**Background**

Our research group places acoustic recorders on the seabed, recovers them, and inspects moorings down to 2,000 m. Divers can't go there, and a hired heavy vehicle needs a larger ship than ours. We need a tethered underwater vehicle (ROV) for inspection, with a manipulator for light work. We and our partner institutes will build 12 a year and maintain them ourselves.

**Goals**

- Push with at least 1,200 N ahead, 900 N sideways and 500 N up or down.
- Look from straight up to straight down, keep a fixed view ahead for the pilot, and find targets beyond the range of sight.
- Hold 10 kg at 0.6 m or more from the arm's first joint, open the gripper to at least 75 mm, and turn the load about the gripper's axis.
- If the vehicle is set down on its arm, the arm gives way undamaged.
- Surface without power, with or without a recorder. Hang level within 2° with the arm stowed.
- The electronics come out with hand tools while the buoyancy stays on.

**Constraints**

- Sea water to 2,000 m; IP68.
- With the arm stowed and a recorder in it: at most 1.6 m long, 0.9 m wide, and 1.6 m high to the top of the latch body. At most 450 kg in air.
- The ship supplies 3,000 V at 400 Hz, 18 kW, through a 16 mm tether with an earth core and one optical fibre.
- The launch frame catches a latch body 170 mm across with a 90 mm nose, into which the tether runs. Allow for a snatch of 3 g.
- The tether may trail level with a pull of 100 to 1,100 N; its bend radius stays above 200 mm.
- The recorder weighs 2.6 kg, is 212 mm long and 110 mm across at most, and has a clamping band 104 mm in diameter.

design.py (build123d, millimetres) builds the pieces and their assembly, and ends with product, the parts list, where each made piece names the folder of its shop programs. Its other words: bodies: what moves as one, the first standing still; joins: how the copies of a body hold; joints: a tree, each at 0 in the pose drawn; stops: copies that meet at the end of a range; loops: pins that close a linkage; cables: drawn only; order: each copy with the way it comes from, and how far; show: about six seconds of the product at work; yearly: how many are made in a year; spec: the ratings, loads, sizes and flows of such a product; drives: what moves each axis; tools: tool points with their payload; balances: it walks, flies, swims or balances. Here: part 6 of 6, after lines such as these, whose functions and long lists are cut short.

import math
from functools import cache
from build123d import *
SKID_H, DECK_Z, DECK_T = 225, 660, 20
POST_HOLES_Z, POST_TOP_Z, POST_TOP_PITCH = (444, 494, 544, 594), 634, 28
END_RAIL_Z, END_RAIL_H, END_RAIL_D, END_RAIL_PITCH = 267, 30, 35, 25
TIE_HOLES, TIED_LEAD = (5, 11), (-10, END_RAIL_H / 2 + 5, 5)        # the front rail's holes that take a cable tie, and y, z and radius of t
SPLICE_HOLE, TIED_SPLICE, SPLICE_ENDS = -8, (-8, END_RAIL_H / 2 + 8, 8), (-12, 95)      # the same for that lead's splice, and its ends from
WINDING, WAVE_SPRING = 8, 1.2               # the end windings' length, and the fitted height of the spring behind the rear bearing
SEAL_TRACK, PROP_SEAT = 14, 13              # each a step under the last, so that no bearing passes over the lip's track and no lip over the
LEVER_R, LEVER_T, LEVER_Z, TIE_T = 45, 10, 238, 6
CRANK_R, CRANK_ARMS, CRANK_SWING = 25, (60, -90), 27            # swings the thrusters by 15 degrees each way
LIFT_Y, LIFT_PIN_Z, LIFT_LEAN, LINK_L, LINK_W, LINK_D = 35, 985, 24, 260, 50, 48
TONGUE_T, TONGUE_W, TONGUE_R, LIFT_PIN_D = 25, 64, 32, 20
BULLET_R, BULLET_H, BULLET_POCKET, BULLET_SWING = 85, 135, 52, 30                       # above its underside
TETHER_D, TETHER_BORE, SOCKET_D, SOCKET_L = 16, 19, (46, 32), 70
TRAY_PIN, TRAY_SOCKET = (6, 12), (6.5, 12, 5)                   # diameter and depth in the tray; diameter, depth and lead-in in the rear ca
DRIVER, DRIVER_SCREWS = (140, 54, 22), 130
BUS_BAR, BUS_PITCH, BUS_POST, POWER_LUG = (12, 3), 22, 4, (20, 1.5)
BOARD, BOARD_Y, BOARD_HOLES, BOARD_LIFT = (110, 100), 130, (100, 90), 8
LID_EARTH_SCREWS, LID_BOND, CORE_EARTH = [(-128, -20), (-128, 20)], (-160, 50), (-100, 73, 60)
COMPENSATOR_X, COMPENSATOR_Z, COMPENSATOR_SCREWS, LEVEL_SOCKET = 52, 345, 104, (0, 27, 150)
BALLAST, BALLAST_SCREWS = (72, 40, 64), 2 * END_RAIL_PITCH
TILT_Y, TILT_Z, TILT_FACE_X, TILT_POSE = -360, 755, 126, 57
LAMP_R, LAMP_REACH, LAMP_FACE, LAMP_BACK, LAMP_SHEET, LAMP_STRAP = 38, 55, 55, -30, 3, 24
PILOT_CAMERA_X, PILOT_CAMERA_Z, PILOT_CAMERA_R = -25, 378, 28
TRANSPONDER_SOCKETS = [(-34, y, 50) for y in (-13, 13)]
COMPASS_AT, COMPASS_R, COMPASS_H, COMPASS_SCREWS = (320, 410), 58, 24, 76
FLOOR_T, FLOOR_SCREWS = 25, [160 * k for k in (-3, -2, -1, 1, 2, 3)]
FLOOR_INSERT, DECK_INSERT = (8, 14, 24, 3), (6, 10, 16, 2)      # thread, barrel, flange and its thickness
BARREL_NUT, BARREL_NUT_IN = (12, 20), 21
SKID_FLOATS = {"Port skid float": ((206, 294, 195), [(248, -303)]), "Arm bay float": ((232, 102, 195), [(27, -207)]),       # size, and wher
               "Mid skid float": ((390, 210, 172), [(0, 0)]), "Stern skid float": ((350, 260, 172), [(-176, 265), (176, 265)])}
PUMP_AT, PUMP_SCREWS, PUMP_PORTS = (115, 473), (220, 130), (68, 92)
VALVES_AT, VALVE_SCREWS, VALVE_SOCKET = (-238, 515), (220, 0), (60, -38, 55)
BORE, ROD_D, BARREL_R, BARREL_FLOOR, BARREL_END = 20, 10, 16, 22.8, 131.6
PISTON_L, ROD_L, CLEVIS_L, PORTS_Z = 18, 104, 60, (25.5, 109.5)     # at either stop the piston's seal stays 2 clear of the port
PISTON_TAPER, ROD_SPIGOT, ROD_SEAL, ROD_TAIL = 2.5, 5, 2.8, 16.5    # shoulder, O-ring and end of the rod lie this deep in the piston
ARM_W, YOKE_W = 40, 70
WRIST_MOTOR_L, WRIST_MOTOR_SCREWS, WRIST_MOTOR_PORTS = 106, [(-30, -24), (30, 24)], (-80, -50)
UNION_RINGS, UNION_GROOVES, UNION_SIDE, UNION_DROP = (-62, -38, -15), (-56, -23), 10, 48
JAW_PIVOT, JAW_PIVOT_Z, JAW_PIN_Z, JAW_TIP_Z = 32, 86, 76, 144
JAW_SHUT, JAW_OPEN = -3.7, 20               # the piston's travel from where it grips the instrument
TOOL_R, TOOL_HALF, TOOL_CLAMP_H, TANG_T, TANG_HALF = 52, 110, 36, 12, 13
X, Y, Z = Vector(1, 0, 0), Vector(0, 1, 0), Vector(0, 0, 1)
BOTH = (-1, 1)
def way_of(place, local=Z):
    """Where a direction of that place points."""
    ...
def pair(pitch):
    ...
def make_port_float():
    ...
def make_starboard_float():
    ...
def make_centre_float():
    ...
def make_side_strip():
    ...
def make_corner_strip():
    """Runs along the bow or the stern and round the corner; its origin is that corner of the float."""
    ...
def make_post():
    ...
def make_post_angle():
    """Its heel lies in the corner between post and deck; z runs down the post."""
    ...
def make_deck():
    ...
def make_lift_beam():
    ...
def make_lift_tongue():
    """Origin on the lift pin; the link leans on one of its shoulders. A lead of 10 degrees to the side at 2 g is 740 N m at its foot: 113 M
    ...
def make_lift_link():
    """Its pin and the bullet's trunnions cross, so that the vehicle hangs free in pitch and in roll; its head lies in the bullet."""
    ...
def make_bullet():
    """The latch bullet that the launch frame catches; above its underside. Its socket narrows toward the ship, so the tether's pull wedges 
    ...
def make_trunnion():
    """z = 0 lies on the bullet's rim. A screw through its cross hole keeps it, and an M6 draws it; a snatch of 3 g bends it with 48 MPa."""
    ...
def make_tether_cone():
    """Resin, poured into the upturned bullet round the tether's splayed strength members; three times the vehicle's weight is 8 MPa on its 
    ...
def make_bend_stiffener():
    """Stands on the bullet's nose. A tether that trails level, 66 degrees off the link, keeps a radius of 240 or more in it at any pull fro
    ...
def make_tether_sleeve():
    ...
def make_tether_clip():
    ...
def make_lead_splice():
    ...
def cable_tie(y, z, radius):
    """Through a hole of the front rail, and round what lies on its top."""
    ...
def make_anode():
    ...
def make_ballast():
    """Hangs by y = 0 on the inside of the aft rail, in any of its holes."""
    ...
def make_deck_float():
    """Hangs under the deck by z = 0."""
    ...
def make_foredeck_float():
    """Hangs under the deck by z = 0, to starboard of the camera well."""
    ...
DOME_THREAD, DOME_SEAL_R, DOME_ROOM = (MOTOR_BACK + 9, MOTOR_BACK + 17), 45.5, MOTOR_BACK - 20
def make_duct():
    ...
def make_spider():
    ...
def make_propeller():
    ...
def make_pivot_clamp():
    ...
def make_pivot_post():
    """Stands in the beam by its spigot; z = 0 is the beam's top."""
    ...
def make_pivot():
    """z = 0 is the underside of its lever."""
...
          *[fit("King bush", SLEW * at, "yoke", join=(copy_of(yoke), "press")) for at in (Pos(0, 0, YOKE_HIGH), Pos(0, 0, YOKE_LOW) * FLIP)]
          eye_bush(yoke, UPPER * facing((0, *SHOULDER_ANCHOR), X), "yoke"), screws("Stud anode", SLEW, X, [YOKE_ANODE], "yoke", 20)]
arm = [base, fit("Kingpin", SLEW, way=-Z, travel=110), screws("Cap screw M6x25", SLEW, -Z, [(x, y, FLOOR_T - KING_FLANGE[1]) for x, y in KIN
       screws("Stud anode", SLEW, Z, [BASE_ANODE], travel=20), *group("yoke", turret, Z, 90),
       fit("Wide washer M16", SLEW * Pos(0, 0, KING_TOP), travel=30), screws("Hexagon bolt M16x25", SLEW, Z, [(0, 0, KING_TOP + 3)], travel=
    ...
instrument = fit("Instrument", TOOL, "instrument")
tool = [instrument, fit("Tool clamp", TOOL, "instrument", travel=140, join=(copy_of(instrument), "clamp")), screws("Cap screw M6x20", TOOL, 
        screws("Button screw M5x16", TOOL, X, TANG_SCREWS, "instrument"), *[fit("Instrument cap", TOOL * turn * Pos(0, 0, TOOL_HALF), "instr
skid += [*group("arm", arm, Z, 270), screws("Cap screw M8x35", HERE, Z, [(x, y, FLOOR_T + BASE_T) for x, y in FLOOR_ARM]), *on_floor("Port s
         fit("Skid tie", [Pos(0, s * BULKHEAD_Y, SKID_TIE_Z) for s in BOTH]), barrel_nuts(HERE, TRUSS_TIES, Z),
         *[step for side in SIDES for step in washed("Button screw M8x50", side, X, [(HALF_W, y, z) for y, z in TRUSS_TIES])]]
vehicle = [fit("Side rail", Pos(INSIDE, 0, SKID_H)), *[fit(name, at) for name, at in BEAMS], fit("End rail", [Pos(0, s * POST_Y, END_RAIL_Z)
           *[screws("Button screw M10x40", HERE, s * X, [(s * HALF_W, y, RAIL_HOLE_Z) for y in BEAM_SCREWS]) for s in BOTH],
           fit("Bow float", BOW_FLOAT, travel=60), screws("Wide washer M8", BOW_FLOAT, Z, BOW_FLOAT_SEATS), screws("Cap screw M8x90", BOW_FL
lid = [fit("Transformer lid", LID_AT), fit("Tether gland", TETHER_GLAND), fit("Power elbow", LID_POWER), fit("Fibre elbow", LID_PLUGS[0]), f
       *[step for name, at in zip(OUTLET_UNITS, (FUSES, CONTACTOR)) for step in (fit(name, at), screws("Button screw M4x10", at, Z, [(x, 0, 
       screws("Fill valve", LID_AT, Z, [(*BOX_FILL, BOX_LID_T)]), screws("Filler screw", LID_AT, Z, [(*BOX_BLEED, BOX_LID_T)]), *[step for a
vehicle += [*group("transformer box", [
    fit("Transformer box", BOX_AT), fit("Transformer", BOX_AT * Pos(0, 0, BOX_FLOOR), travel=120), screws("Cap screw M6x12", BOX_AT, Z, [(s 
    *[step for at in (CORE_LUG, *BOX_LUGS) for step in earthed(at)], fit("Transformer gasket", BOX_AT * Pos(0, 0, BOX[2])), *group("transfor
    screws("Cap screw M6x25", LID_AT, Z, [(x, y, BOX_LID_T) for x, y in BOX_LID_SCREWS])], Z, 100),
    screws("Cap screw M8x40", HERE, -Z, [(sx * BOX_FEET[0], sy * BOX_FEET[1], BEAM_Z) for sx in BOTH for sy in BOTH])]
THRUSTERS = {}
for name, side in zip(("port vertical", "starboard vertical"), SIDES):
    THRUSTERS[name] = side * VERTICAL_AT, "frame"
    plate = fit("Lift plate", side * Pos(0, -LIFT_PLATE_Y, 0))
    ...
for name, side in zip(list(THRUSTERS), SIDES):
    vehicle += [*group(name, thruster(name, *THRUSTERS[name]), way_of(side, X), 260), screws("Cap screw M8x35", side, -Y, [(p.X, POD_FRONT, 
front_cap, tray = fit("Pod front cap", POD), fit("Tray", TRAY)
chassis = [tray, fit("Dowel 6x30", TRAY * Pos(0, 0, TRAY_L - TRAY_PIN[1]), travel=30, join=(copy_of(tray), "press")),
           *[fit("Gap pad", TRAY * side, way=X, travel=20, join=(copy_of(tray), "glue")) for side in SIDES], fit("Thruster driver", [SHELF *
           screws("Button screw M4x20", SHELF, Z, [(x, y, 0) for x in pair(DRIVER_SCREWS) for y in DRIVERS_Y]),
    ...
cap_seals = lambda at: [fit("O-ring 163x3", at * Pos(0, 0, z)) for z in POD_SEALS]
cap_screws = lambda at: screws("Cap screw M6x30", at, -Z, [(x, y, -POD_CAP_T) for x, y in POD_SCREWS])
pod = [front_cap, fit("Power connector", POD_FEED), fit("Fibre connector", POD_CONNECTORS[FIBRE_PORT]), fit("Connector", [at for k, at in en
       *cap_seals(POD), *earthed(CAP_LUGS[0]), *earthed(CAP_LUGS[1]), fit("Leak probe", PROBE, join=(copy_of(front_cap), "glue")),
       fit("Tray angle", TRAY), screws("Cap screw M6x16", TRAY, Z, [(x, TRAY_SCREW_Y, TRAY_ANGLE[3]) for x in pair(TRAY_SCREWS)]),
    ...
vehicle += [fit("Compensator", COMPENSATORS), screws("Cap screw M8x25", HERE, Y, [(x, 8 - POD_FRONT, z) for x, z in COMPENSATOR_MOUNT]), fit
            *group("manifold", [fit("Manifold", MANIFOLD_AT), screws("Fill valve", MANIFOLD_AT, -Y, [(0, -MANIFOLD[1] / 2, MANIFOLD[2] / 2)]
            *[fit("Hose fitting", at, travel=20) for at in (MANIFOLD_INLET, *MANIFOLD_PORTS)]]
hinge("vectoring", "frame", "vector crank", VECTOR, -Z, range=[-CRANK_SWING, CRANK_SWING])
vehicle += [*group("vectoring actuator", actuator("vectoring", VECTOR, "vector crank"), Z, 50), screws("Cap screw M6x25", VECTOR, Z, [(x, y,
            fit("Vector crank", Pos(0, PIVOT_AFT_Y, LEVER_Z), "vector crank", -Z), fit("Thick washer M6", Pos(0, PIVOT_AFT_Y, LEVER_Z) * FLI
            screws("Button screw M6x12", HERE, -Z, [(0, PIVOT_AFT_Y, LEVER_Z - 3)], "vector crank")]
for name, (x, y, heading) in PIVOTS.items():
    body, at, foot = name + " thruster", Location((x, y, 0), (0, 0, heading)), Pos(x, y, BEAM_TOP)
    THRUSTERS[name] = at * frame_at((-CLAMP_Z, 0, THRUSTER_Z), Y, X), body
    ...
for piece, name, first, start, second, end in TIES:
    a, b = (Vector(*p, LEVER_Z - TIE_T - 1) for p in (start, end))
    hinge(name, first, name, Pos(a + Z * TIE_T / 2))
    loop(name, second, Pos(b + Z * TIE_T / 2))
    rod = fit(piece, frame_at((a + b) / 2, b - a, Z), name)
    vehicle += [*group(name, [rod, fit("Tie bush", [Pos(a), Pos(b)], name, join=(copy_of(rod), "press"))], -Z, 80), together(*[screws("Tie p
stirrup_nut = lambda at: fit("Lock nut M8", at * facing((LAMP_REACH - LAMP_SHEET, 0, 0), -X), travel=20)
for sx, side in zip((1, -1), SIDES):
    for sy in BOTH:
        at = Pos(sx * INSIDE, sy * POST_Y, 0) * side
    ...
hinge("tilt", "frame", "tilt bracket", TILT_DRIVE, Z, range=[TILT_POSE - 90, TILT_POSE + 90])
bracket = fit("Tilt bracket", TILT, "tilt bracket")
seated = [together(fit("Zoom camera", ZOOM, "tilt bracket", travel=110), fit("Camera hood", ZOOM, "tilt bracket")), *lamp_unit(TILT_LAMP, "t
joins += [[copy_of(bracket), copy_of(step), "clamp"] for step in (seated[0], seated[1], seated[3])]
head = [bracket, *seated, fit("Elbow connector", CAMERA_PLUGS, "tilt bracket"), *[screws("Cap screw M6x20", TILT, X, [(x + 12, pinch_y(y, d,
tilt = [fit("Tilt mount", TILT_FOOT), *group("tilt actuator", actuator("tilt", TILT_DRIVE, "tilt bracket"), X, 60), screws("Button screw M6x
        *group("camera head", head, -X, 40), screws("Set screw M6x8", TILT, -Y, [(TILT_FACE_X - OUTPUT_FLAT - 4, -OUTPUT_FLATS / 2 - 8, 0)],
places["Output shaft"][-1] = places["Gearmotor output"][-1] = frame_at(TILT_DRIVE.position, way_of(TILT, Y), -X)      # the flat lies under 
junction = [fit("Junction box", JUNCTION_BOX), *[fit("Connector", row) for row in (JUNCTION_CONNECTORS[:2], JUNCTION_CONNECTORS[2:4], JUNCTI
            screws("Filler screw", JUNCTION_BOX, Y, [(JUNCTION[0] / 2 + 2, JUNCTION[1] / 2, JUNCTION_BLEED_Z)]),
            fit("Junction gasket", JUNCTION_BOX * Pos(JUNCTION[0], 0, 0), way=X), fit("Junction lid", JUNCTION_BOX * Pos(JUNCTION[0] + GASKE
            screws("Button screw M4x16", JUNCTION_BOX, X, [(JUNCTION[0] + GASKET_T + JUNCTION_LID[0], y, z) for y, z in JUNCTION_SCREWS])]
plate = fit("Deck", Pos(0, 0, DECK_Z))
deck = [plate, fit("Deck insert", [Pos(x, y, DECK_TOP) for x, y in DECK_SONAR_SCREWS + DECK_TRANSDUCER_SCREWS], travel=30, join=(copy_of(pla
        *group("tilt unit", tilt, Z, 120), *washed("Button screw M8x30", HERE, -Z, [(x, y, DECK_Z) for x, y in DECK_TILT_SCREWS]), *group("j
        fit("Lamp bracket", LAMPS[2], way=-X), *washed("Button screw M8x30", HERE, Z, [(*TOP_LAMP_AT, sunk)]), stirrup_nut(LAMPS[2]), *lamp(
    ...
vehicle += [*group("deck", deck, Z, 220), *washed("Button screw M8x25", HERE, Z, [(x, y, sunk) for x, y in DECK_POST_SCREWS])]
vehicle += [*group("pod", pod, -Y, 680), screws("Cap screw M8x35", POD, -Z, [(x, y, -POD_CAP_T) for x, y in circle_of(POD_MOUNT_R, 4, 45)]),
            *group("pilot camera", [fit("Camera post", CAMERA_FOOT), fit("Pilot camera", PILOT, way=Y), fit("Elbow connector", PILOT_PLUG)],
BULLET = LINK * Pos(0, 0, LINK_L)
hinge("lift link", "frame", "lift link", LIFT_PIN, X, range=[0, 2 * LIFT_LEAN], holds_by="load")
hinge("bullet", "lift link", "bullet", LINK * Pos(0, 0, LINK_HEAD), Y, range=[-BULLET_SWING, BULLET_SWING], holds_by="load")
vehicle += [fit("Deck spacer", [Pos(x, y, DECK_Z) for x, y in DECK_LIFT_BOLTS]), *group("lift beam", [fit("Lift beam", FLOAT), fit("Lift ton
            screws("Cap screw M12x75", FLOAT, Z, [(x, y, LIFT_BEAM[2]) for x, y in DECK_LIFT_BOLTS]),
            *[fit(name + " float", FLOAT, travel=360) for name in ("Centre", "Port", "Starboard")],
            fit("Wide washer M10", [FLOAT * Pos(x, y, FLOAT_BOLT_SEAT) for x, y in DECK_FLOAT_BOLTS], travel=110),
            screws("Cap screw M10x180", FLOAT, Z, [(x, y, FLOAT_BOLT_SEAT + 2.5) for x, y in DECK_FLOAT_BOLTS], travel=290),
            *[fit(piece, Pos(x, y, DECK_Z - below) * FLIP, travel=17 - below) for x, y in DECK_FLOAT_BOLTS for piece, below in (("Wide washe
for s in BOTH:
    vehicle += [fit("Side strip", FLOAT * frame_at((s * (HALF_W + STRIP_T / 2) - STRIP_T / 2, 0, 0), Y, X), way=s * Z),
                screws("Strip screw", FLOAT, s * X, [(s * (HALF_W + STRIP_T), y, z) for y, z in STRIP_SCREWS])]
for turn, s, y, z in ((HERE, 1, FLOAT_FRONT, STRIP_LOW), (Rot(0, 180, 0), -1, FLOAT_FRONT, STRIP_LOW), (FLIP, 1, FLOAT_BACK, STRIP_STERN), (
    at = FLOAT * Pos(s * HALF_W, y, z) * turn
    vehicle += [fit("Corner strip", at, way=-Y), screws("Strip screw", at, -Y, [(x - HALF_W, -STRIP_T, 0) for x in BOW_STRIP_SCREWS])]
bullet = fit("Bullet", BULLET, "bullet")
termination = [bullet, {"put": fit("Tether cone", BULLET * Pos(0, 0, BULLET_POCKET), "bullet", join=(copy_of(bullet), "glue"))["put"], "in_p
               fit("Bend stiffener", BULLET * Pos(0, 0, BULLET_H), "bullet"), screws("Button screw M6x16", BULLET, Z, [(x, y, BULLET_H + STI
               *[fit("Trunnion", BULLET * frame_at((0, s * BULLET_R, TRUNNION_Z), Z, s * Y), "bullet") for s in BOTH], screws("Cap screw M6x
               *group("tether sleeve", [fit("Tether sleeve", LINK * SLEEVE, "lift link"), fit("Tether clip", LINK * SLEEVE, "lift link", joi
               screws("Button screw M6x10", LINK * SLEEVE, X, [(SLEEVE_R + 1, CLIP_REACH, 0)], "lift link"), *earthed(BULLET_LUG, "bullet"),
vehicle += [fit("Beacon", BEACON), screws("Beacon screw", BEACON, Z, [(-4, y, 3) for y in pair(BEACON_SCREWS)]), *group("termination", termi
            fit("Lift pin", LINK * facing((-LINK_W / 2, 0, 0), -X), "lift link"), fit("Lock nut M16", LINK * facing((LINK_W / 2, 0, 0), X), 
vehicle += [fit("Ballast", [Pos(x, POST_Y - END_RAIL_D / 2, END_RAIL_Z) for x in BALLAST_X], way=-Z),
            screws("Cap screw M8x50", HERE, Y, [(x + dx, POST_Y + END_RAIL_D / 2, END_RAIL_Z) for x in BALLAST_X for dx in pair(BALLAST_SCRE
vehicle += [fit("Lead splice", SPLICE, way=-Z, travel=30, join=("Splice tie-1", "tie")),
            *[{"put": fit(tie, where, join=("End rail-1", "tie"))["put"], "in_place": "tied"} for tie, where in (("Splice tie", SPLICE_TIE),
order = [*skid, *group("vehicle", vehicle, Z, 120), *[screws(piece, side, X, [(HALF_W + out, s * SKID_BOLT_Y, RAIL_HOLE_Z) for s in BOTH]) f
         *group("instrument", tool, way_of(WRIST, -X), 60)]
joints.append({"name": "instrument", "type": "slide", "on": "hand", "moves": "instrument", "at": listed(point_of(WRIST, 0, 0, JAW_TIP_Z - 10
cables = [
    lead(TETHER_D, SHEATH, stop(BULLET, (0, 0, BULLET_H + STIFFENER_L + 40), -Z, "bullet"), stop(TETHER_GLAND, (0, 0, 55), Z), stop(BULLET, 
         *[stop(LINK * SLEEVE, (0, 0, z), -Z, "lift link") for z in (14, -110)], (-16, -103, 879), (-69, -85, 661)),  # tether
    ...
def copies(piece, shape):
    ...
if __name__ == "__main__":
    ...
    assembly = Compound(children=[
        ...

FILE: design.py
        *copies("Wave washer", sleeve(26, 31.5, WAVE_SPRING)),  # Wave washer
        *copies("O-ring 87x2", o_ring(87, 2)),  # O-ring 87x2
        *copies("Filler screw", button_screw(6, 8)),  # Filler screw
        *copies("Bleed screw", button_screw(5, 5)),  # Bleed screw
        *copies("O-ring 46x2", o_ring(46, 2)),  # O-ring 46x2
        *copies("Shaft seal", lip_seal(SEAL_TRACK, 26, 7)),  # Shaft seal
        *copies("Set screw M6x12", set_screw(6, 12)),  # Set screw M6x12
        *copies("Spider", make_spider()),  # Spider
        *copies("Cap screw M5x20", cap_screw(5, 20)),  # Cap screw M5x20
        *copies("Dowel 5x28", dowel(5, 28)),  # Dowel 5x28
        *copies("Propeller", make_propeller()),  # Propeller
        *copies("Washer M10", sleeve(10.5, 20, 2)),  # Washer M10
        *copies("Lock nut M10", lock_nut(10)),  # Lock nut M10
        *copies("Duct", make_duct()),  # Duct
        *copies("Duct insert", make_duct_insert()),  # Duct insert
        *copies("Button screw M5x16", button_screw(5, 16)),  # Button screw M5x16
        *copies("Pod front cap", make_pod_front_cap()),  # Pod front cap
        *copies("Tray", make_tray()),  # Tray
        *copies("Dowel 6x30", dowel(TRAY_PIN[0], 30)),  # Dowel 6x30
        *copies("Gap pad", make_gap_pad()),  # Gap pad
        *copies("Thruster driver", make_thruster_driver()),  # Thruster driver
        *copies("Bus bar", make_bus_bar()),  # Bus bar
        *copies("Power lug", make_power_lug()),  # Power lug
        *copies("Button screw M4x12", button_screw(4, 12)),  # Button screw M4x12
        *copies("Button screw M4x20", button_screw(4, 20)),  # Button screw M4x20
        *copies("Board pillar", make_board_pillar()),  # Board pillar
        *copies("Control board", make_control_board()),  # Control board
        *copies("Button screw M3x6", button_screw(3, 6)),  # Button screw M3x6
        *copies("Converter", make_converter()),  # Converter
        *copies("Multiplexer", make_multiplexer()),  # Multiplexer
        *copies("Insulation monitor", make_insulation_monitor()),  # Insulation monitor
        *copies("Button screw M4x10", button_screw(4, 10)),  # Button screw M4x10
        *copies("O-ring 163x3", o_ring(163, 3)),  # O-ring 163x3
        *copies("Leak probe", sleeve(0, 10, 4)),  # Leak probe
        *copies("Tray angle", make_tray_angle()),  # Tray angle
        *copies("Cap screw M6x16", cap_screw(6, 16)),  # Cap screw M6x16
        *copies("Pod tube", make_pod_tube()),  # Pod tube
        *copies("Cap screw M6x30", cap_screw(6, 30)),  # Cap screw M6x30
        *copies("Power connector", make_power_connector()),  # Power connector
        *copies("Connector", make_connector()),  # Connector
        *copies("Fibre connector", make_connector()),  # Fibre connector
        *copies("Pod rear cap", make_pod_rear_cap()),  # Pod rear cap
        *copies("Depth sensor", make_depth_sensor()),  # Depth sensor
        *copies("Vacuum plug", make_vacuum_plug()),  # Vacuum plug
        *copies("Compensator", make_compensator()),  # Compensator
        *copies("Cap screw M8x25", cap_screw(8, 25)),  # Cap screw M8x25
        *copies("Manifold", make_manifold()),  # Manifold
        *copies("Cap screw M6x35", cap_screw(6, 35)),  # Cap screw M6x35
        *copies("Actuator head", make_actuator_head()),  # Actuator head
        *copies("Output shaft", make_output_shaft()),  # Output shaft
        *copies("Gearmotor", make_gearmotor()),  # Gearmotor
        *copies("Gearmotor output", make_gearmotor_output()),  # Gearmotor output
        *copies("Cap screw M4x12", cap_screw(4, 12)),  # Cap screw M4x12
        *copies("O-ring 62x2", o_ring(62, 2)),  # O-ring 62x2
        *copies("Actuator can", make_actuator_can()),  # Actuator can
        *copies("Vector crank", make_vector_crank()),  # Vector crank
        *copies("Thick washer M6", sleeve(6.4, 17, 3)),  # Thick washer M6
        *copies("Thick washer M8", sleeve(8.4, 23, 4)),  # Thick washer M8
        *copies("Button screw M6x12", button_screw(6, 12)),  # Button screw M6x12
        *copies("Pivot", make_pivot()),  # Pivot
        *copies("Pivot post", make_pivot_post()),  # Pivot post
        *copies("Pivot bush", make_pivot_bush()),  # Pivot bush
        *copies("Pivot clamp", make_pivot_clamp()),  # Pivot clamp
        *copies("Button screw M6x20", button_screw(6, 20)),  # Button screw M6x20
        *copies("Pivot lever", make_pivot_lever()),  # Pivot lever
        *copies("Button screw M8x16", button_screw(8, 16)),  # Button screw M8x16
        *copies("Crossed tie", make_crossed_tie()),  # Crossed tie
        *copies("Tie bush", plain_bush(8, 10, TIE_T)),  # Tie bush
        *copies("Tie pin", shoulder_screw(8, 8, 6, 11, 13, 5.5)),  # Tie pin
        *copies("Parallel tie", make_parallel_tie()),  # Parallel tie
        *copies("Long tie", make_long_tie()),  # Long tie
        *copies("Post", make_post()),  # Post
        *copies("Post angle", make_post_angle()),  # Post angle
        *copies("Anode", make_anode()),  # Anode
        *copies("Toothed washer M8", sleeve(8.4, 15, 0.8)),  # Toothed washer M8
        *copies("Button screw M8x35", button_screw(8, 35)),  # Button screw M8x35
        *copies("Lamp bracket", make_lamp_bracket()),  # Lamp bracket
        *copies("Lock nut M8", lock_nut(8)),  # Lock nut M8
        *copies("Lamp", make_lamp()),  # Lamp
        *copies("Lamp glass", make_lamp_glass()),  # Lamp glass
        *copies("Transponder", make_transponder()),  # Transponder
        *copies("Transducer", make_transducer()),  # Transducer
        *copies("Tilt bracket", make_tilt_bracket()),  # Tilt bracket
        *copies("Zoom camera", make_zoom_camera()),  # Zoom camera
        *copies("Camera hood", make_camera_hood()),  # Camera hood
        *copies("Mono camera", make_mono_camera()),  # Mono camera
        *copies("Tilt mount", make_tilt_mount()),  # Tilt mount
        *copies("Button screw M6x16", button_screw(6, 16)),  # Button screw M6x16
        *copies("Set screw M6x8", set_screw(6, 8)),  # Set screw M6x8
        *copies("Deck", make_deck()),  # Deck
        *copies("Deck insert", flanged_insert(DECK_INSERT, DECK_T)),  # Deck insert
        *copies("Junction box", make_junction_box()),  # Junction box
        *copies("Junction gasket", make_junction_gasket()),  # Junction gasket
        *copies("Junction lid", make_junction_lid()),  # Junction lid
        *copies("Button screw M4x16", button_screw(4, 16)),  # Button screw M4x16
        *copies("Compass", make_compass()),  # Compass
        *copies("Sonar", make_sonar()),  # Sonar
        *copies("Sonar head", make_sonar_head()),  # Sonar head
        *copies("Button screw M6x25", button_screw(6, 25)),  # Button screw M6x25
        *copies("Deck float", make_deck_float()),  # Deck float
        *copies("Foredeck float", make_foredeck_float()),  # Foredeck float
        *copies("Cap screw M8x160", cap_screw(8, 160)),  # Cap screw M8x160
        *copies("Camera post", make_camera_post()),  # Camera post
        *copies("Pilot camera", make_pilot_camera()),  # Pilot camera
        *copies("Deck spacer", sleeve(13, 20, DECK_T)),  # Deck spacer
        *copies("Lift beam", make_lift_beam()),  # Lift beam
        *copies("Lift tongue", make_lift_tongue()),  # Lift tongue
        *copies("Cap screw M10x40", cap_screw(10, 40)),  # Cap screw M10x40
        *copies("Cap screw M12x75", cap_screw(12, 75)),  # Cap screw M12x75
        *copies("Centre float", make_centre_float()),  # Centre float
        *copies("Port float", make_port_float()),  # Port float
        *copies("Starboard float", make_starboard_float()),  # Starboard float
        *copies("Cap screw M10x180", cap_screw(10, 180)),  # Cap screw M10x180
        *copies("Side strip", make_side_strip()),  # Side strip
        *copies("Strip screw", tapping_screw(38)),  # Strip screw
        *copies("Corner strip", make_corner_strip()),  # Corner strip
        *copies("Beacon", make_beacon()),  # Beacon
        *copies("Beacon screw", tapping_screw(16)),  # Beacon screw
        *copies("Lift link", make_lift_link()),  # Lift link
        *copies("Lift pin", shoulder_screw(LIFT_PIN_D, LINK_W, 16, 22, 30, 14)),  # Lift pin
        *copies("Lock nut M16", lock_nut(16)),  # Lock nut M16
        *copies("Bullet", make_bullet()),  # Bullet
        *copies("Tether cone", make_tether_cone()),  # Tether cone
        *copies("Bend stiffener", make_bend_stiffener()),  # Bend stiffener
        *copies("Trunnion", make_trunnion()),  # Trunnion
        *copies("Tether sleeve", make_tether_sleeve()),  # Tether sleeve
        *copies("Tether clip", make_tether_clip()),  # Tether clip
        *copies("Button screw M6x10", button_screw(6, 10)),  # Button screw M6x10
        *copies("Cable tie", cable_tie(*TIED_LEAD)),  # Cable tie
        *copies("Splice tie", cable_tie(*TIED_SPLICE)),  # Splice tie
        *copies("Lead splice", make_lead_splice()),  # Lead splice
        *copies("Ballast", make_ballast()),  # Ballast
        *copies("Cap screw M8x50", cap_screw(8, 50)),  # Cap screw M8x50
        *copies("Washer M12", sleeve(13, 24, 2.5)),  # Washer M12
        *copies("Hexagon bolt M12x35", hexagon_head(12, 35, 18, 7.5)),  # Hexagon bolt M12x35
    ])


def thread(male, d, pitch, start, end):
    return {"male": male, "d": d, "pitch": pitch, "from": listed(start), "to": listed(end)}


def along_z(male, d, pitch, start, end):
    return thread(male, d, pitch, (0, 0, start), (0, 0, end))


def socket(at, normal, d=12, pitch=1.25, depth=10):
    """A tapped hole in a bought unit."""
    return thread(False, d, pitch, at, Vector(at) - Vector(normal) * depth)


def made(material, finish, *names, **more):
    return {name: {"folder": name.lower().replace(" ", "_"), "material": material, "finish": finish, **more} for name in names}


def bought(name, finish, material, grams, **more):
    return {"bought": name, "finish": finish, "material": material, "grams": grams, **more}


def standard(name):
    """The standard that a screw, nut, dowel or O-ring is bought by; all steel is A4 stainless."""
    kind, _, size = name.rpartition(" ")
    code = {"Cap screw": "ISO4762", "Button screw": "ISO7380", "Set screw": "ISO4026", "Hexagon bolt": "ISO4017", "Lock nut": "ISO7040", "Thin nut": "ISO4035", "Dowel": "ISO2338", "O-ring": "ORING"}.get(kind)
    return code and {"bought": f"{code} {size}", **({"material": "rubber NBR"} if code == "ORING" else {"material": STAINLESS, "finish": "stainless steel"})}


ALUMINIUM, STAINLESS, ACETAL = "aluminium 6061-T6", "stainless steel 316", "acetal (POM)"
BLACK, GREY, BRIGHT, YELLOW, BLUE = "#17191b anodised aluminium", "#8a8578 anodised aluminium", "stainless steel", "#ffd400 paint", "#0a58e0 plastic"
GEARMOTOR = "DC servo motor 24 V 25 W with self-locking differential planetary gearhead 900:1, keyed 12 mm shaft and potentiometer"
ORBITAL = "orbital hydraulic motor 32 cm3, 40 N m at 100 bar, 140 bar peak, keyed 16 mm stainless shaft"
ZOOM_CAMERA, LAMP, SCANNER, STROBE = "colour zoom camera 24 V 6 W, 2000 m", "halogen lamp 120 V 250 W, 2000 m", "scanning sonar 24 V 15 W, 2000 m", "battery-powered recovery beacon, 2000 m"
FRAMELESS = "frameless brushless motor 86 x 56, 320 V 1400 W, potted, with Hall sensors"
CONNECTOR_THREAD = [along_z(True, 12, 1.25, 0, -ELBOW_STUD)]

pieces = {
    **{name: standard(name) for name in places if standard(name)},
    **made("foam", YELLOW, "Port float", "Starboard float", "Centre float"),
    **made("foam", "black paint", *SKID_FLOATS, "Yoke bay float", "Bow float", "Deck float", "Foredeck float"),
    **made("HDPE", "black plastic", "Deck", "Truss", "Skid floor", "Bulkhead", "Skid tie"),
    **made("HDPE", "#303236 plastic", "Side strip", "Corner strip"),
    **made(ALUMINIUM, BLACK, "Side rail", "Post", "Mid beam", "Front beam", "Aft beam", "Lift plate", "Lift beam", "Thruster clamp", "Pivot clamp", "Pivot post", "Tilt mount", "Tilt bracket", "Pod front cap", "Pod rear cap",
           "Pod tube", "Transformer box", "Transformer lid", "Junction box", "Manifold", "Arm base", "Yoke", "Upper arm", "Forearm plate", "Wrist block"),
    **made(ALUMINIUM, "#2f4a30 anodised aluminium", "Junction lid"),
    **made(ALUMINIUM, "aluminium", "End rail", "Post angle", "Jaw cheek", "Tool clamp", "Tray", "Tray angle"),
    **made(ALUMINIUM, GREY, "Seal cartridge"),
    **made(ALUMINIUM, GREY, "Motor housing", threads=[along_z(False, 90, 1.5, DOME_THREAD[0] - 1, DOME_THREAD[1] + 2)]),
    **made(ALUMINIUM, GREY, "Motor dome", threads=[along_z(True, 90, 1.5, DOME_THREAD[1], DOME_THREAD[0] + 2)]),
    **made(ALUMINIUM, BLACK, "Actuator head", threads=[along_z(True, 64, 1.5, HEAD_BACK, HEAD_FLANGE - 11)]),
    **made(ALUMINIUM, BLACK, "Actuator can", threads=[along_z(False, 64, 1.5, HEAD_FLANGE - 9, HEAD_BACK - 4)]),
    **made(ALUMINIUM, "#14204a anodised aluminium", "Barrel", threads=[along_z(False, 24, 1.5, BARREL_END, BARREL_END - 12)]),
    **made(ALUMINIUM, YELLOW, "Lift link", "Bullet"),
    **made(STAINLESS, BRIGHT, "Spider", "Motor shaft", "Pivot", "Pivot lever", "Vector crank", "Long tie", "Crossed tie", "Parallel tie", "Output shaft", "Lamp bracket", "Lift tongue", "Trunnion", "Skid link",
           "Slew anchor", "Slew lever", "Elbow anchor", "Kingpin", "Finger"),
    **made(STAINLESS, BRIGHT, "Camera post", threads=[along_z(True, 8, 1.25, -CAMERA_STUD, 3 - END_RAIL_H), along_z(True, 8, 1.25, CAMERA_POST_L + 12, CAMERA_POST_L + 2.5)]),
    **made(STAINLESS, BRIGHT, "Piston rod", threads=[along_z(True, 8, 1.25, -ROD_TAIL, -ROD_SPIGOT - 2.5), along_z(True, 10, 1.5, ROD_L + 14, ROD_L - 7)]),
    **made(STAINLESS, BRIGHT, "Jaw rod", threads=[along_z(True, 8, 1.25, -ROD_TAIL, -ROD_SPIGOT - 2.5), along_z(True, 10, 1.5, JAW_ROD_L + 14, JAW_ROD_L - 7)]),
    **made(STAINLESS, BRIGHT, "Wrist spindle", threads=[along_z(False, 24, 1.5, 0, -12)]),
    **made(ALUMINIUM, BLACK, "Gland", threads=[along_z(True, 24, 1.5, 9.5, 17.5)]),
    **made("phosphor bronze", "bronze", "Piston", threads=[along_z(False, 8, 1.25, PISTON_L - ROD_SPIGOT, 0)]),
    **made("phosphor bronze", "bronze", "Jaw piston", threads=[along_z(False, 8, 1.25, JAW_PISTON_L - ROD_SPIGOT, 0)]),
    **made("copper", "copper", "Bus bar"),
    **made(ACETAL, "black plastic", "Pivot bush", "Wrist bush", "Saddle liner"),
    **made("HDPE", BLUE, "Duct"),
    **made("HDPE", "#18b4ec plastic", "Instrument cap", threads=[along_z(False, 96, 1.5, -16, -7)]),
    **made("PA12", "#d8101c plastic", "Propeller"),
    **made("rubber NBR", "black rubber", "Transformer gasket", "Junction gasket"),
    **made("FR4", "green", "Control board"),
    **{f"Bearing {size} {ring} ring": {"bought": f"BEARING {size}"} for size in (6202, 6002) for ring in ("outer", "inner")},
    **{f"Wide washer M{size}": bought(f"wide washer ISO 7093 {size} A4", BRIGHT, STAINLESS, grams) for size, grams in ((8, 6), (10, 12), (16, 41))},
    **{f"Thick washer M{size}": bought(f"heavy washer DIN 6340 {size} A4", BRIGHT, STAINLESS, grams) for size, grams in ((6, 4.6), (8, 11.5))},
    **{f"Washer M{size}": {"bought": f"ISO7089 M{size}", "material": STAINLESS, "finish": BRIGHT} for size in (8, 10, 12)},
    **{f"{name} clip": {"bought": f"DIN6799 {groove}", "material": "stainless spring steel 301"} for name, groove in (("Shaft", 12), ("Fork", 8), ("Finger", 6))},
    "Tie bush": bought("polymer plain bearing 8 x 10 x 6", "dark grey plastic", "PA6-GF30", 0.2),
    "Eye bush": bought("polymer plain bearing 10 x 12 x 10, 80 MPa", "dark grey plastic", "PA6-GF30", 0.5),
    "Finger bush": bought("polymer plain bearing 8 x 10 x 20, 80 MPa", "dark grey plastic", "PA6-GF30", 0.8),
    "Arm bush": bought("flanged polymer plain bearing 16 x 18 x 17, 80 MPa", "dark grey plastic", "PA6-GF30", 1.6),
    "Shoulder bush": bought("flanged high-load polymer plain bearing 20 x 23 x 16.5, 150 MPa", "dark grey plastic", "PPS-GF40", 3),
    "King bush": bought("flanged polymer plain bearing 40 x 44 x 30, 80 MPa", "dark grey plastic", "PA6-GF30", 13),
    "Wave washer": bought("wave washer for a 32 mm bearing, free height 2.5, 60 N at 1.2", BRIGHT, "stainless spring steel 301", 0.7),
    "Toothed washer M8": bought("serrated lock washer DIN 6798 A 8.4 A4", BRIGHT, STAINLESS, 0.7),
    "Duct insert": {"bought": "INSERT M5x10", "material": STAINLESS, "finish": BRIGHT},
    "Floor insert": bought("knurled flanged insert M8 x 25, A4", BRIGHT, STAINLESS, 28, threads=[along_z(False, 8, 1.25, 0, -FLOOR_T)]),
    "Deck insert": bought("knurled flanged insert M6 x 20, A4", BRIGHT, STAINLESS, 10, threads=[along_z(False, 6, 1, 0, -DECK_T)]),
    "Barrel nut": bought("barrel nut M8, 12 x 20, A4", BRIGHT, STAINLESS, 13, threads=[thread(False, 8, 1.25, X * BARREL_NUT[0] / 2, -X * BARREL_NUT[0] / 2)]),
    "Fill valve": bought("self-sealing oil fill nipple M6 with cap, stainless", BRIGHT, STAINLESS, 14, threads=[along_z(True, 6, 1, 0, -5)]),
    "Rotary seal": bought("rotary piston seal 40 x 32.5 x 3.2, PTFE ring on an NBR O-ring, 200 bar", "black rubber", "rubber NBR", 1.5),
    "Power lug": bought("cable lug M4 for 10 mm2", "zinc steel", "copper", 2.5),
    "Tether cone": bought("socketing resin, two-part", "#6a5a3a plastic", "resin", 85),
    "Stud anode": bought("zinc anode, hexagon 22 x 12, on an M6 stud", "zinc", "zinc", 38, threads=[along_z(True, 6, 1, 0, -9)]),
    "Fork pin": bought("headed pin 10 x 24 with groove, A4", BRIGHT, STAINLESS, 17),
    "Finger pin": bought("headed pin 8 x 45 with groove, A4", BRIGHT, STAINLESS, 19),
    "Deck spacer": bought("spacer sleeve 13 x 20 x 20, A4", BRIGHT, STAINLESS, 29),
    "Filler screw": bought("sealing screw M6 x 8 with an O-ring under its head, A4", BRIGHT, STAINLESS, 3, threads=[along_z(True, 6, 1, 0, -8)]),
    "Bleed screw": bought("sealing screw M5 x 5 with an O-ring under its head, A4", BRIGHT, STAINLESS, 1.6, threads=[along_z(True, 5, 0.8, 0, -5)]),
    "Oil plug": bought("socket plug M6 taper, 200 bar", BRIGHT, STAINLESS, 1.5, threads=[along_z(True, 6, 1, 0, -8)]),
    "Earth lug": bought("ring terminal M4", "zinc steel", "copper", 0.5),
    "Leak probe": bought("self-adhesive leak probe", "white plastic", "ABS", 1),
    "Gap pad": bought("self-adhesive thermal gap pad 350 x 12 x 2.5, 5 W/m K, with a sliding foil", "grey rubber", "silicone", 30),
    "Spindle ring": bought("circlip DIN 471 40 x 1.75, stainless", BRIGHT, "stainless spring steel 301", 8, flexible=True),
    "Shaft seal": bought("radial shaft seal 14 x 26 x 7", "black rubber", "rubber NBR", 3),
    "Wiper": bought("rod wiper 10 x 16 x 4", "black rubber", "rubber NBR", 0.5),
    "Strip screw": {"bought": "TAPPING 6.3x38", "material": STAINLESS, "finish": BRIGHT},
    "Beacon screw": {"bought": "TAPPING 6.3x16", "material": STAINLESS, "finish": BRIGHT},
    "Elbow pin": bought("shoulder screw ISO 7379 16 x 120 A4", BRIGHT, STAINLESS, 240, threads=[along_z(True, 12, 1.75, -120, -138)]),
    "Shoulder pin": bought("shoulder screw ISO 7379 20 x 70 A4", BRIGHT, STAINLESS, 270, threads=[along_z(True, 16, 2, -YOKE_W, -YOKE_W - 22)]),
    "Lift pin": bought("shoulder screw ISO 7379 20 x 50 A4, proof loaded", BRIGHT, STAINLESS, 230, threads=[along_z(True, 16, 2, -LINK_W, -LINK_W - 22)]),
    "Tie pin": bought("shoulder screw ISO 7379 8 x 8 A4", BRIGHT, STAINLESS, 10, threads=[along_z(True, 6, 1, -8, -19)]),
    "Clevis": bought("fork head DIN 71752 G 10 x 40, stainless", BRIGHT, STAINLESS, 115, threads=[along_z(False, 10, 1.5, -CLEVIS_L, 20 - CLEVIS_L)]),
    "Hose fitting": bought("hydraulic swivel elbow M6 taper, 200 bar", BRIGHT, STAINLESS, 10, threads=[along_z(True, 6, 1, 0, -5)]),
    "Connector": bought("wet-mate bulkhead connector with keyed plug, M12 x 1.25, 600 V 20 A", "black rubber", STAINLESS, 45, threads=[along_z(True, 12, 1.25, 0, -STUD)]),
    "Elbow connector": bought("wet-mate bulkhead connector with keyed right-angle plug, M12 x 1.25, 600 V 20 A", "black rubber", STAINLESS, 45, threads=CONNECTOR_THREAD),
    "Power connector": bought("wet-mate bulkhead connector with keyed plug, M20 x 1.5, 600 V 60 A", "black rubber", STAINLESS, 150, threads=[along_z(True, 20, 1.5, 0, -POWER_STUD - 8)]),
    "Power elbow": bought("wet-mate bulkhead connector with keyed right-angle plug, M20 x 1.5, 600 V 60 A", "black rubber", STAINLESS, 150, threads=[along_z(True, 20, 1.5, 0, -POWER_STUD)]),
    "Fibre connector": bought("optical bulkhead connector with keyed plug, one single-mode fibre, M12 x 1.25, 300 bar", "black rubber", STAINLESS, 45, threads=[along_z(True, 12, 1.25, 0, -STUD)]),
    "Fibre elbow": bought("optical bulkhead connector with keyed right-angle plug, one single-mode fibre, M12 x 1.25, 300 bar", "black rubber", STAINLESS, 45, threads=CONNECTOR_THREAD),
    "Tether gland": bought("dry-mate hybrid bulkhead connector with keyed plug for a 16 mm tether, 3000 V and fibre, M24 x 1.5", BRIGHT, STAINLESS, 240, threads=[along_z(True, 24, 1.5, 0, -11)]),
    "Tether sleeve": bought("bend restrictor for a 16 mm cable", "#2a2624 rubber", "rubber CR", 55),
    "Bend stiffener": bought("bend stiffener for a 16 mm cable, 60 x 500, polyurethane 95 Shore A on a stainless flange", "#2a2624 rubber", "TPU", 940),
    **{tie: bought("cable tie 200 x 4.8", "black plastic", "PA6", 1, flexible=True) for tie in ("Cable tie", "Splice tie")},
    "Lead splice": bought("moulded in-line splice for a 10 mm subsea cable", "#f0dc28 rubber", "TPU", 26),
    "Tether clip": bought("P-clip 28 x 16, stainless", BRIGHT, STAINLESS, 15),
    "Stator": bought(FRAMELESS, "copper", "electrical steel M270-35A", 1850),
    "Rotor": bought(FRAMELESS, "dark grey paint", "electrical steel M270-35A", 690),
    "Gearmotor": bought(GEARMOTOR, "zinc steel", "steel C45", 720),
    "Gearmotor output": bought(GEARMOTOR, "steel", "steel C45", 22),
    "Wrist motor": bought(ORBITAL, "black paint", "cast iron", 2100, threads=[socket((-30, 0, z), -X, 6, 1, 8) for z in WRIST_MOTOR_PORTS]),
    "Wrist motor shaft": bought(ORBITAL, BRIGHT, STAINLESS, 66),
    "Zoom camera": bought(ZOOM_CAMERA, BRIGHT, "titanium grade 2", 1200, threads=[socket((0, 0, -80), -Z)]),
    "Camera hood": bought(ZOOM_CAMERA, "black plastic", ACETAL, 190),
    "Mono camera": bought("low-light camera 24 V 3 W, 2000 m", BLACK, ALUMINIUM, 260, threads=[socket((0, 0, -45), -Z)]),
    "Pilot camera": bought("wide-angle camera 24 V 3 W, 2000 m", BLACK, ALUMINIUM, 420, threads=[socket((0, 0, -30), -Z), socket((0, -PILOT_CAMERA_R - 4, 0), -Y, 8, 1.25, 14)]),
    "Lamp": bought(LAMP, "#10202c anodised aluminium", ALUMINIUM, 850, threads=[socket((0, 0, LAMP_BACK), -Z), *[socket((0, s * LAMP_R, 0), s * Y, 6, 1, 12) for s in BOTH]]),
    "Lamp glass": bought(LAMP, "#f2f0dc plastic", "glass", 55),
    "Sonar": bought(SCANNER, BLACK, ALUMINIUM, 3200, threads=[socket((0, 0, -105), -Z)]),
    "Sonar head": bought(SCANNER, "#1c56b4 plastic", "TPU", 600),
    "Transponder": bought("acoustic transponder 24 V 10 W for a remote transducer, 2000 m", BLACK, ALUMINIUM, 700, threads=[*[socket(at, Z) for at in TRANSPONDER_SOCKETS], *[socket((0, 0, z), X, 8, 1.25, 14) for z in pair(POST_HOLES_Z[2] - POST_HOLES_Z[1])]]),
    "Transducer": bought("remote acoustic transducer on a flanged stem, hemispherical beam, 2000 m", BLACK, ALUMINIUM, 750, threads=[socket((0, 0, -8), -Z)]),
    "Compass": bought("fluxgate compass 24 V 1 W, RS232, 2000 m", "#d8cc98 plastic", "titanium grade 2", 750, threads=[socket((0, 0, -COMPASS_H), -Z), *[socket((0, y, 0), Z, 8, 1.25, 14) for y in pair(COMPASS_SCREWS)]]),
    "Beacon": bought(STROBE, "#1c2848 anodised aluminium", ALUMINIUM, 50),
    "Instrument": bought("battery-powered acoustic recorder, 2000 m", "#59636e anodised aluminium", ALUMINIUM, 2600, threads=[along_z(True, 96, 1.5, s * (TOOL_HALF - 4), s * (TOOL_HALF - 18)) for s in BOTH]),
    "Anode": bought("zinc anode 80 x 34 with two M8 inserts", "zinc", "zinc", 280, threads=[socket((0, 0, z), X, 8, 1.25, 16) for z in pair(POST_HOLES_Z[3] - POST_HOLES_Z[2])]),
    "Ballast": bought("lead trim weight 72 x 64 x 40 with two M8 inserts", "dark grey paint", "lead", 2040, threads=[socket((x, 0, 0), Y, 8, 1.25, 18) for x in pair(BALLAST_SCREWS)]),
    "Compensator": bought("oil compensator 0.3 l, spring and rolling diaphragm, with a 5k potentiometer as level sensor", "black plastic", ACETAL, 1350, threads=[socket((0, 0, 170), Z, 6, 1, 8), socket(LEVEL_SOCKET, Z)]),
    "Transformer": bought("oil-immersed three-phase transformer with rectifier, 3000 V 400 Hz to 320 V DC, 18 kVA", "copper", "electrical steel M270-35A", 23000, threads=[socket(CORE_EARTH, Z, 4, 0.7, 8)]),
    "Outlet fuses": bought("two-pole fuse holder with pressure-tolerant fuses 10 A 500 V DC, for use in oil", "grey plastic", "PBT-GF30 V0", 60),
    "Outlet contactor": bought("two-pole contactor 450 V DC 25 A, normally open, coil 24 V 3 W, pressure-tolerant, for use in oil", "black plastic", "PBT-GF30 V0", 130),
    "Thruster driver": bought("brushless motor driver 320 V 8 A with fuse, isolated RS485", "black paint", ALUMINIUM, 330,
                              threads=[*[socket((x, 0, 0), Z, 4, 0.7, 10) for x in pair(DRIVER_SCREWS)], *[socket((x, 0, -DRIVER[2] - BUS_POST), -Z, 4, 0.7, 9) for x in pair(BUS_PITCH)]]),
    "Converter": bought("isolated converter 320 V to 24 V 12 A and 24 V 1 A, fused, with two lamp outputs 120 V 5 A dimmed by RS485", "aluminium", ALUMINIUM, 780),
    "Insulation monitor": bought("two-channel insulation monitor for unearthed rails to 400 V, 24 V 2 W, isolated RS485", "grey plastic", "PC V0", 70),
    "Multiplexer": bought("fibre multiplexer 24 V 12 W with rate gyro: 3 video, 4 RS232, 2 RS485", "#205090 paint", ALUMINIUM, 340),
    "Board pillar": bought("hexagon pillar M3 x 8, male and female", "brass", "brass C360", 1.5, threads=[along_z(True, 3, 0.5, 0, -6), along_z(False, 3, 0.5, BOARD_LIFT, BOARD_LIFT - 6.5)]),
    "Depth sensor": bought("digital pressure sensor 250 bar, resolving 5 mbar, 24 V, RS485, M12 x 1.25", BRIGHT, STAINLESS, 110, threads=[along_z(True, 12, 1.25, 0, -9)]),
    "Vacuum plug": bought("sealing plug M12 x 1.25", BRIGHT, STAINLESS, 20, threads=[along_z(True, 12, 1.25, 0, -9)]),
    "Pump unit": bought("pressure-compensated hydraulic power unit 320 V DC 1500 W, 140 bar, 0 to 5 l/min, with soft start, low-oil and thermal cut-out, relief valve and compensated reservoir", BLACK, ALUMINIUM, 14000, threads=[socket((-200, 0, 80), -X), *[socket((215, 0, z), X, 6, 1, 8) for z in PUMP_PORTS]]),
    "Valve pack": bought("valve pack, five proportional 4/3 valves 24 V with flow regulators set to 0.2 to 0.4 l/min and 2 l/min for the wrist, pilot check valves and 160 bar port reliefs, RS485", BLACK, ALUMINIUM, 4800, threads=[socket(VALVE_SOCKET, -Y)]),
}

OIL_WAYS = [(at, point_of(cylinder_places["shoulder"], 0, 7.5, z)) for at, z in zip(cylinder_ports["shoulder"], PORTS_Z)] + [(WRIST_PORTS[1], point_of(WRIST, 7.5, 0, UNION_GROOVES[1]))]

product = {
    "name": "Inspection ROV with manipulator skid",
    "yearly": 12,
    "pieces": pieces,
    "bodies": bodies,
    "joins": joins,
    "joints": joints,
    "loops": loops,
    "stops": [{"joint": "lift link", "at": at, "between": ["Lift link-1", "Lift tongue-1"]} for at in (0, 2 * LIFT_LEAN)]
             + [{"joint": "bullet", "at": s * BULLET_SWING, "between": ["Bullet-1", "Lift link-1"]} for s in BOTH],
    "drives": drives,
    "tools": [{"on": "Wrist spindle-1", "at": listed(point_of(WRIST, 0, 0, JAW_TIP_Z - 10)), "payload_kg": 10}],
    "balances": True,      # it swims, and rights itself because its buoyancy lies above its weight
    "cables": cables,
    "order": order,
    "show": [{"move": {"tilt": TILT_POSE, "vectoring": CRANK_SWING, "shoulder cylinder": -9, **{name: 720 for name in THRUSTERS}}, "seconds": 1.5},
             {"move": {"elbow cylinder": -66, "vectoring": -CRANK_SWING, "tilt": TILT_POSE + 45, **{name: 1440 for name in THRUSTERS}}, "seconds": 2},
             {"move": {"slew cylinder": 30, "wrist": 205, "tilt": 10, "vectoring": 0, **{name: 2160 for name in THRUSTERS}}, "seconds": 2},
             {"move": {"jaw": JAW_OPEN, **{name: 2520 for name in THRUSTERS}}, "seconds": 1}],
    # The centre of buoyancy lies 72 mm above that of mass; with the arm folded it hangs level within 0.5 degrees, and 1.2 bow down with the instrument.
    # Each of the six leads is 1.85 kg in water, and 1.8 degrees of pitch. A load of 10 kg at full reach pitches it by 18 degrees
    "spec": {"grams": 350000, "volts": 3000, "watts": 18000, "ip": 68,
             "loads": [*[{"in": f"Barrel-{k}", "bar": 140} for k in (1, 2, 3)],
                       {"on": "Wrist spindle-1", "newtons": 1160, "way": listed(Z), "at": listed(point_of(WRIST, 0, 0, JAW_TIP_Z - 10))},     # the hand pressed on the deck
                       {"on": "Bullet-1", "newtons": 11500, "way": listed(way_of(BULLET)), "at": listed(point_of(BULLET, 0, 0, BULLET_POCKET + SOCKET_L / 2))}],     # a snatch of 3 g
             "flows": [{"of": "oil", "bar": 140, "in": listed(point_of(at, FITTING[1] - 1, 0, FITTING[0])), "out": listed(chamber), "bore": 2} for at, chamber in OIL_WAYS]},
}
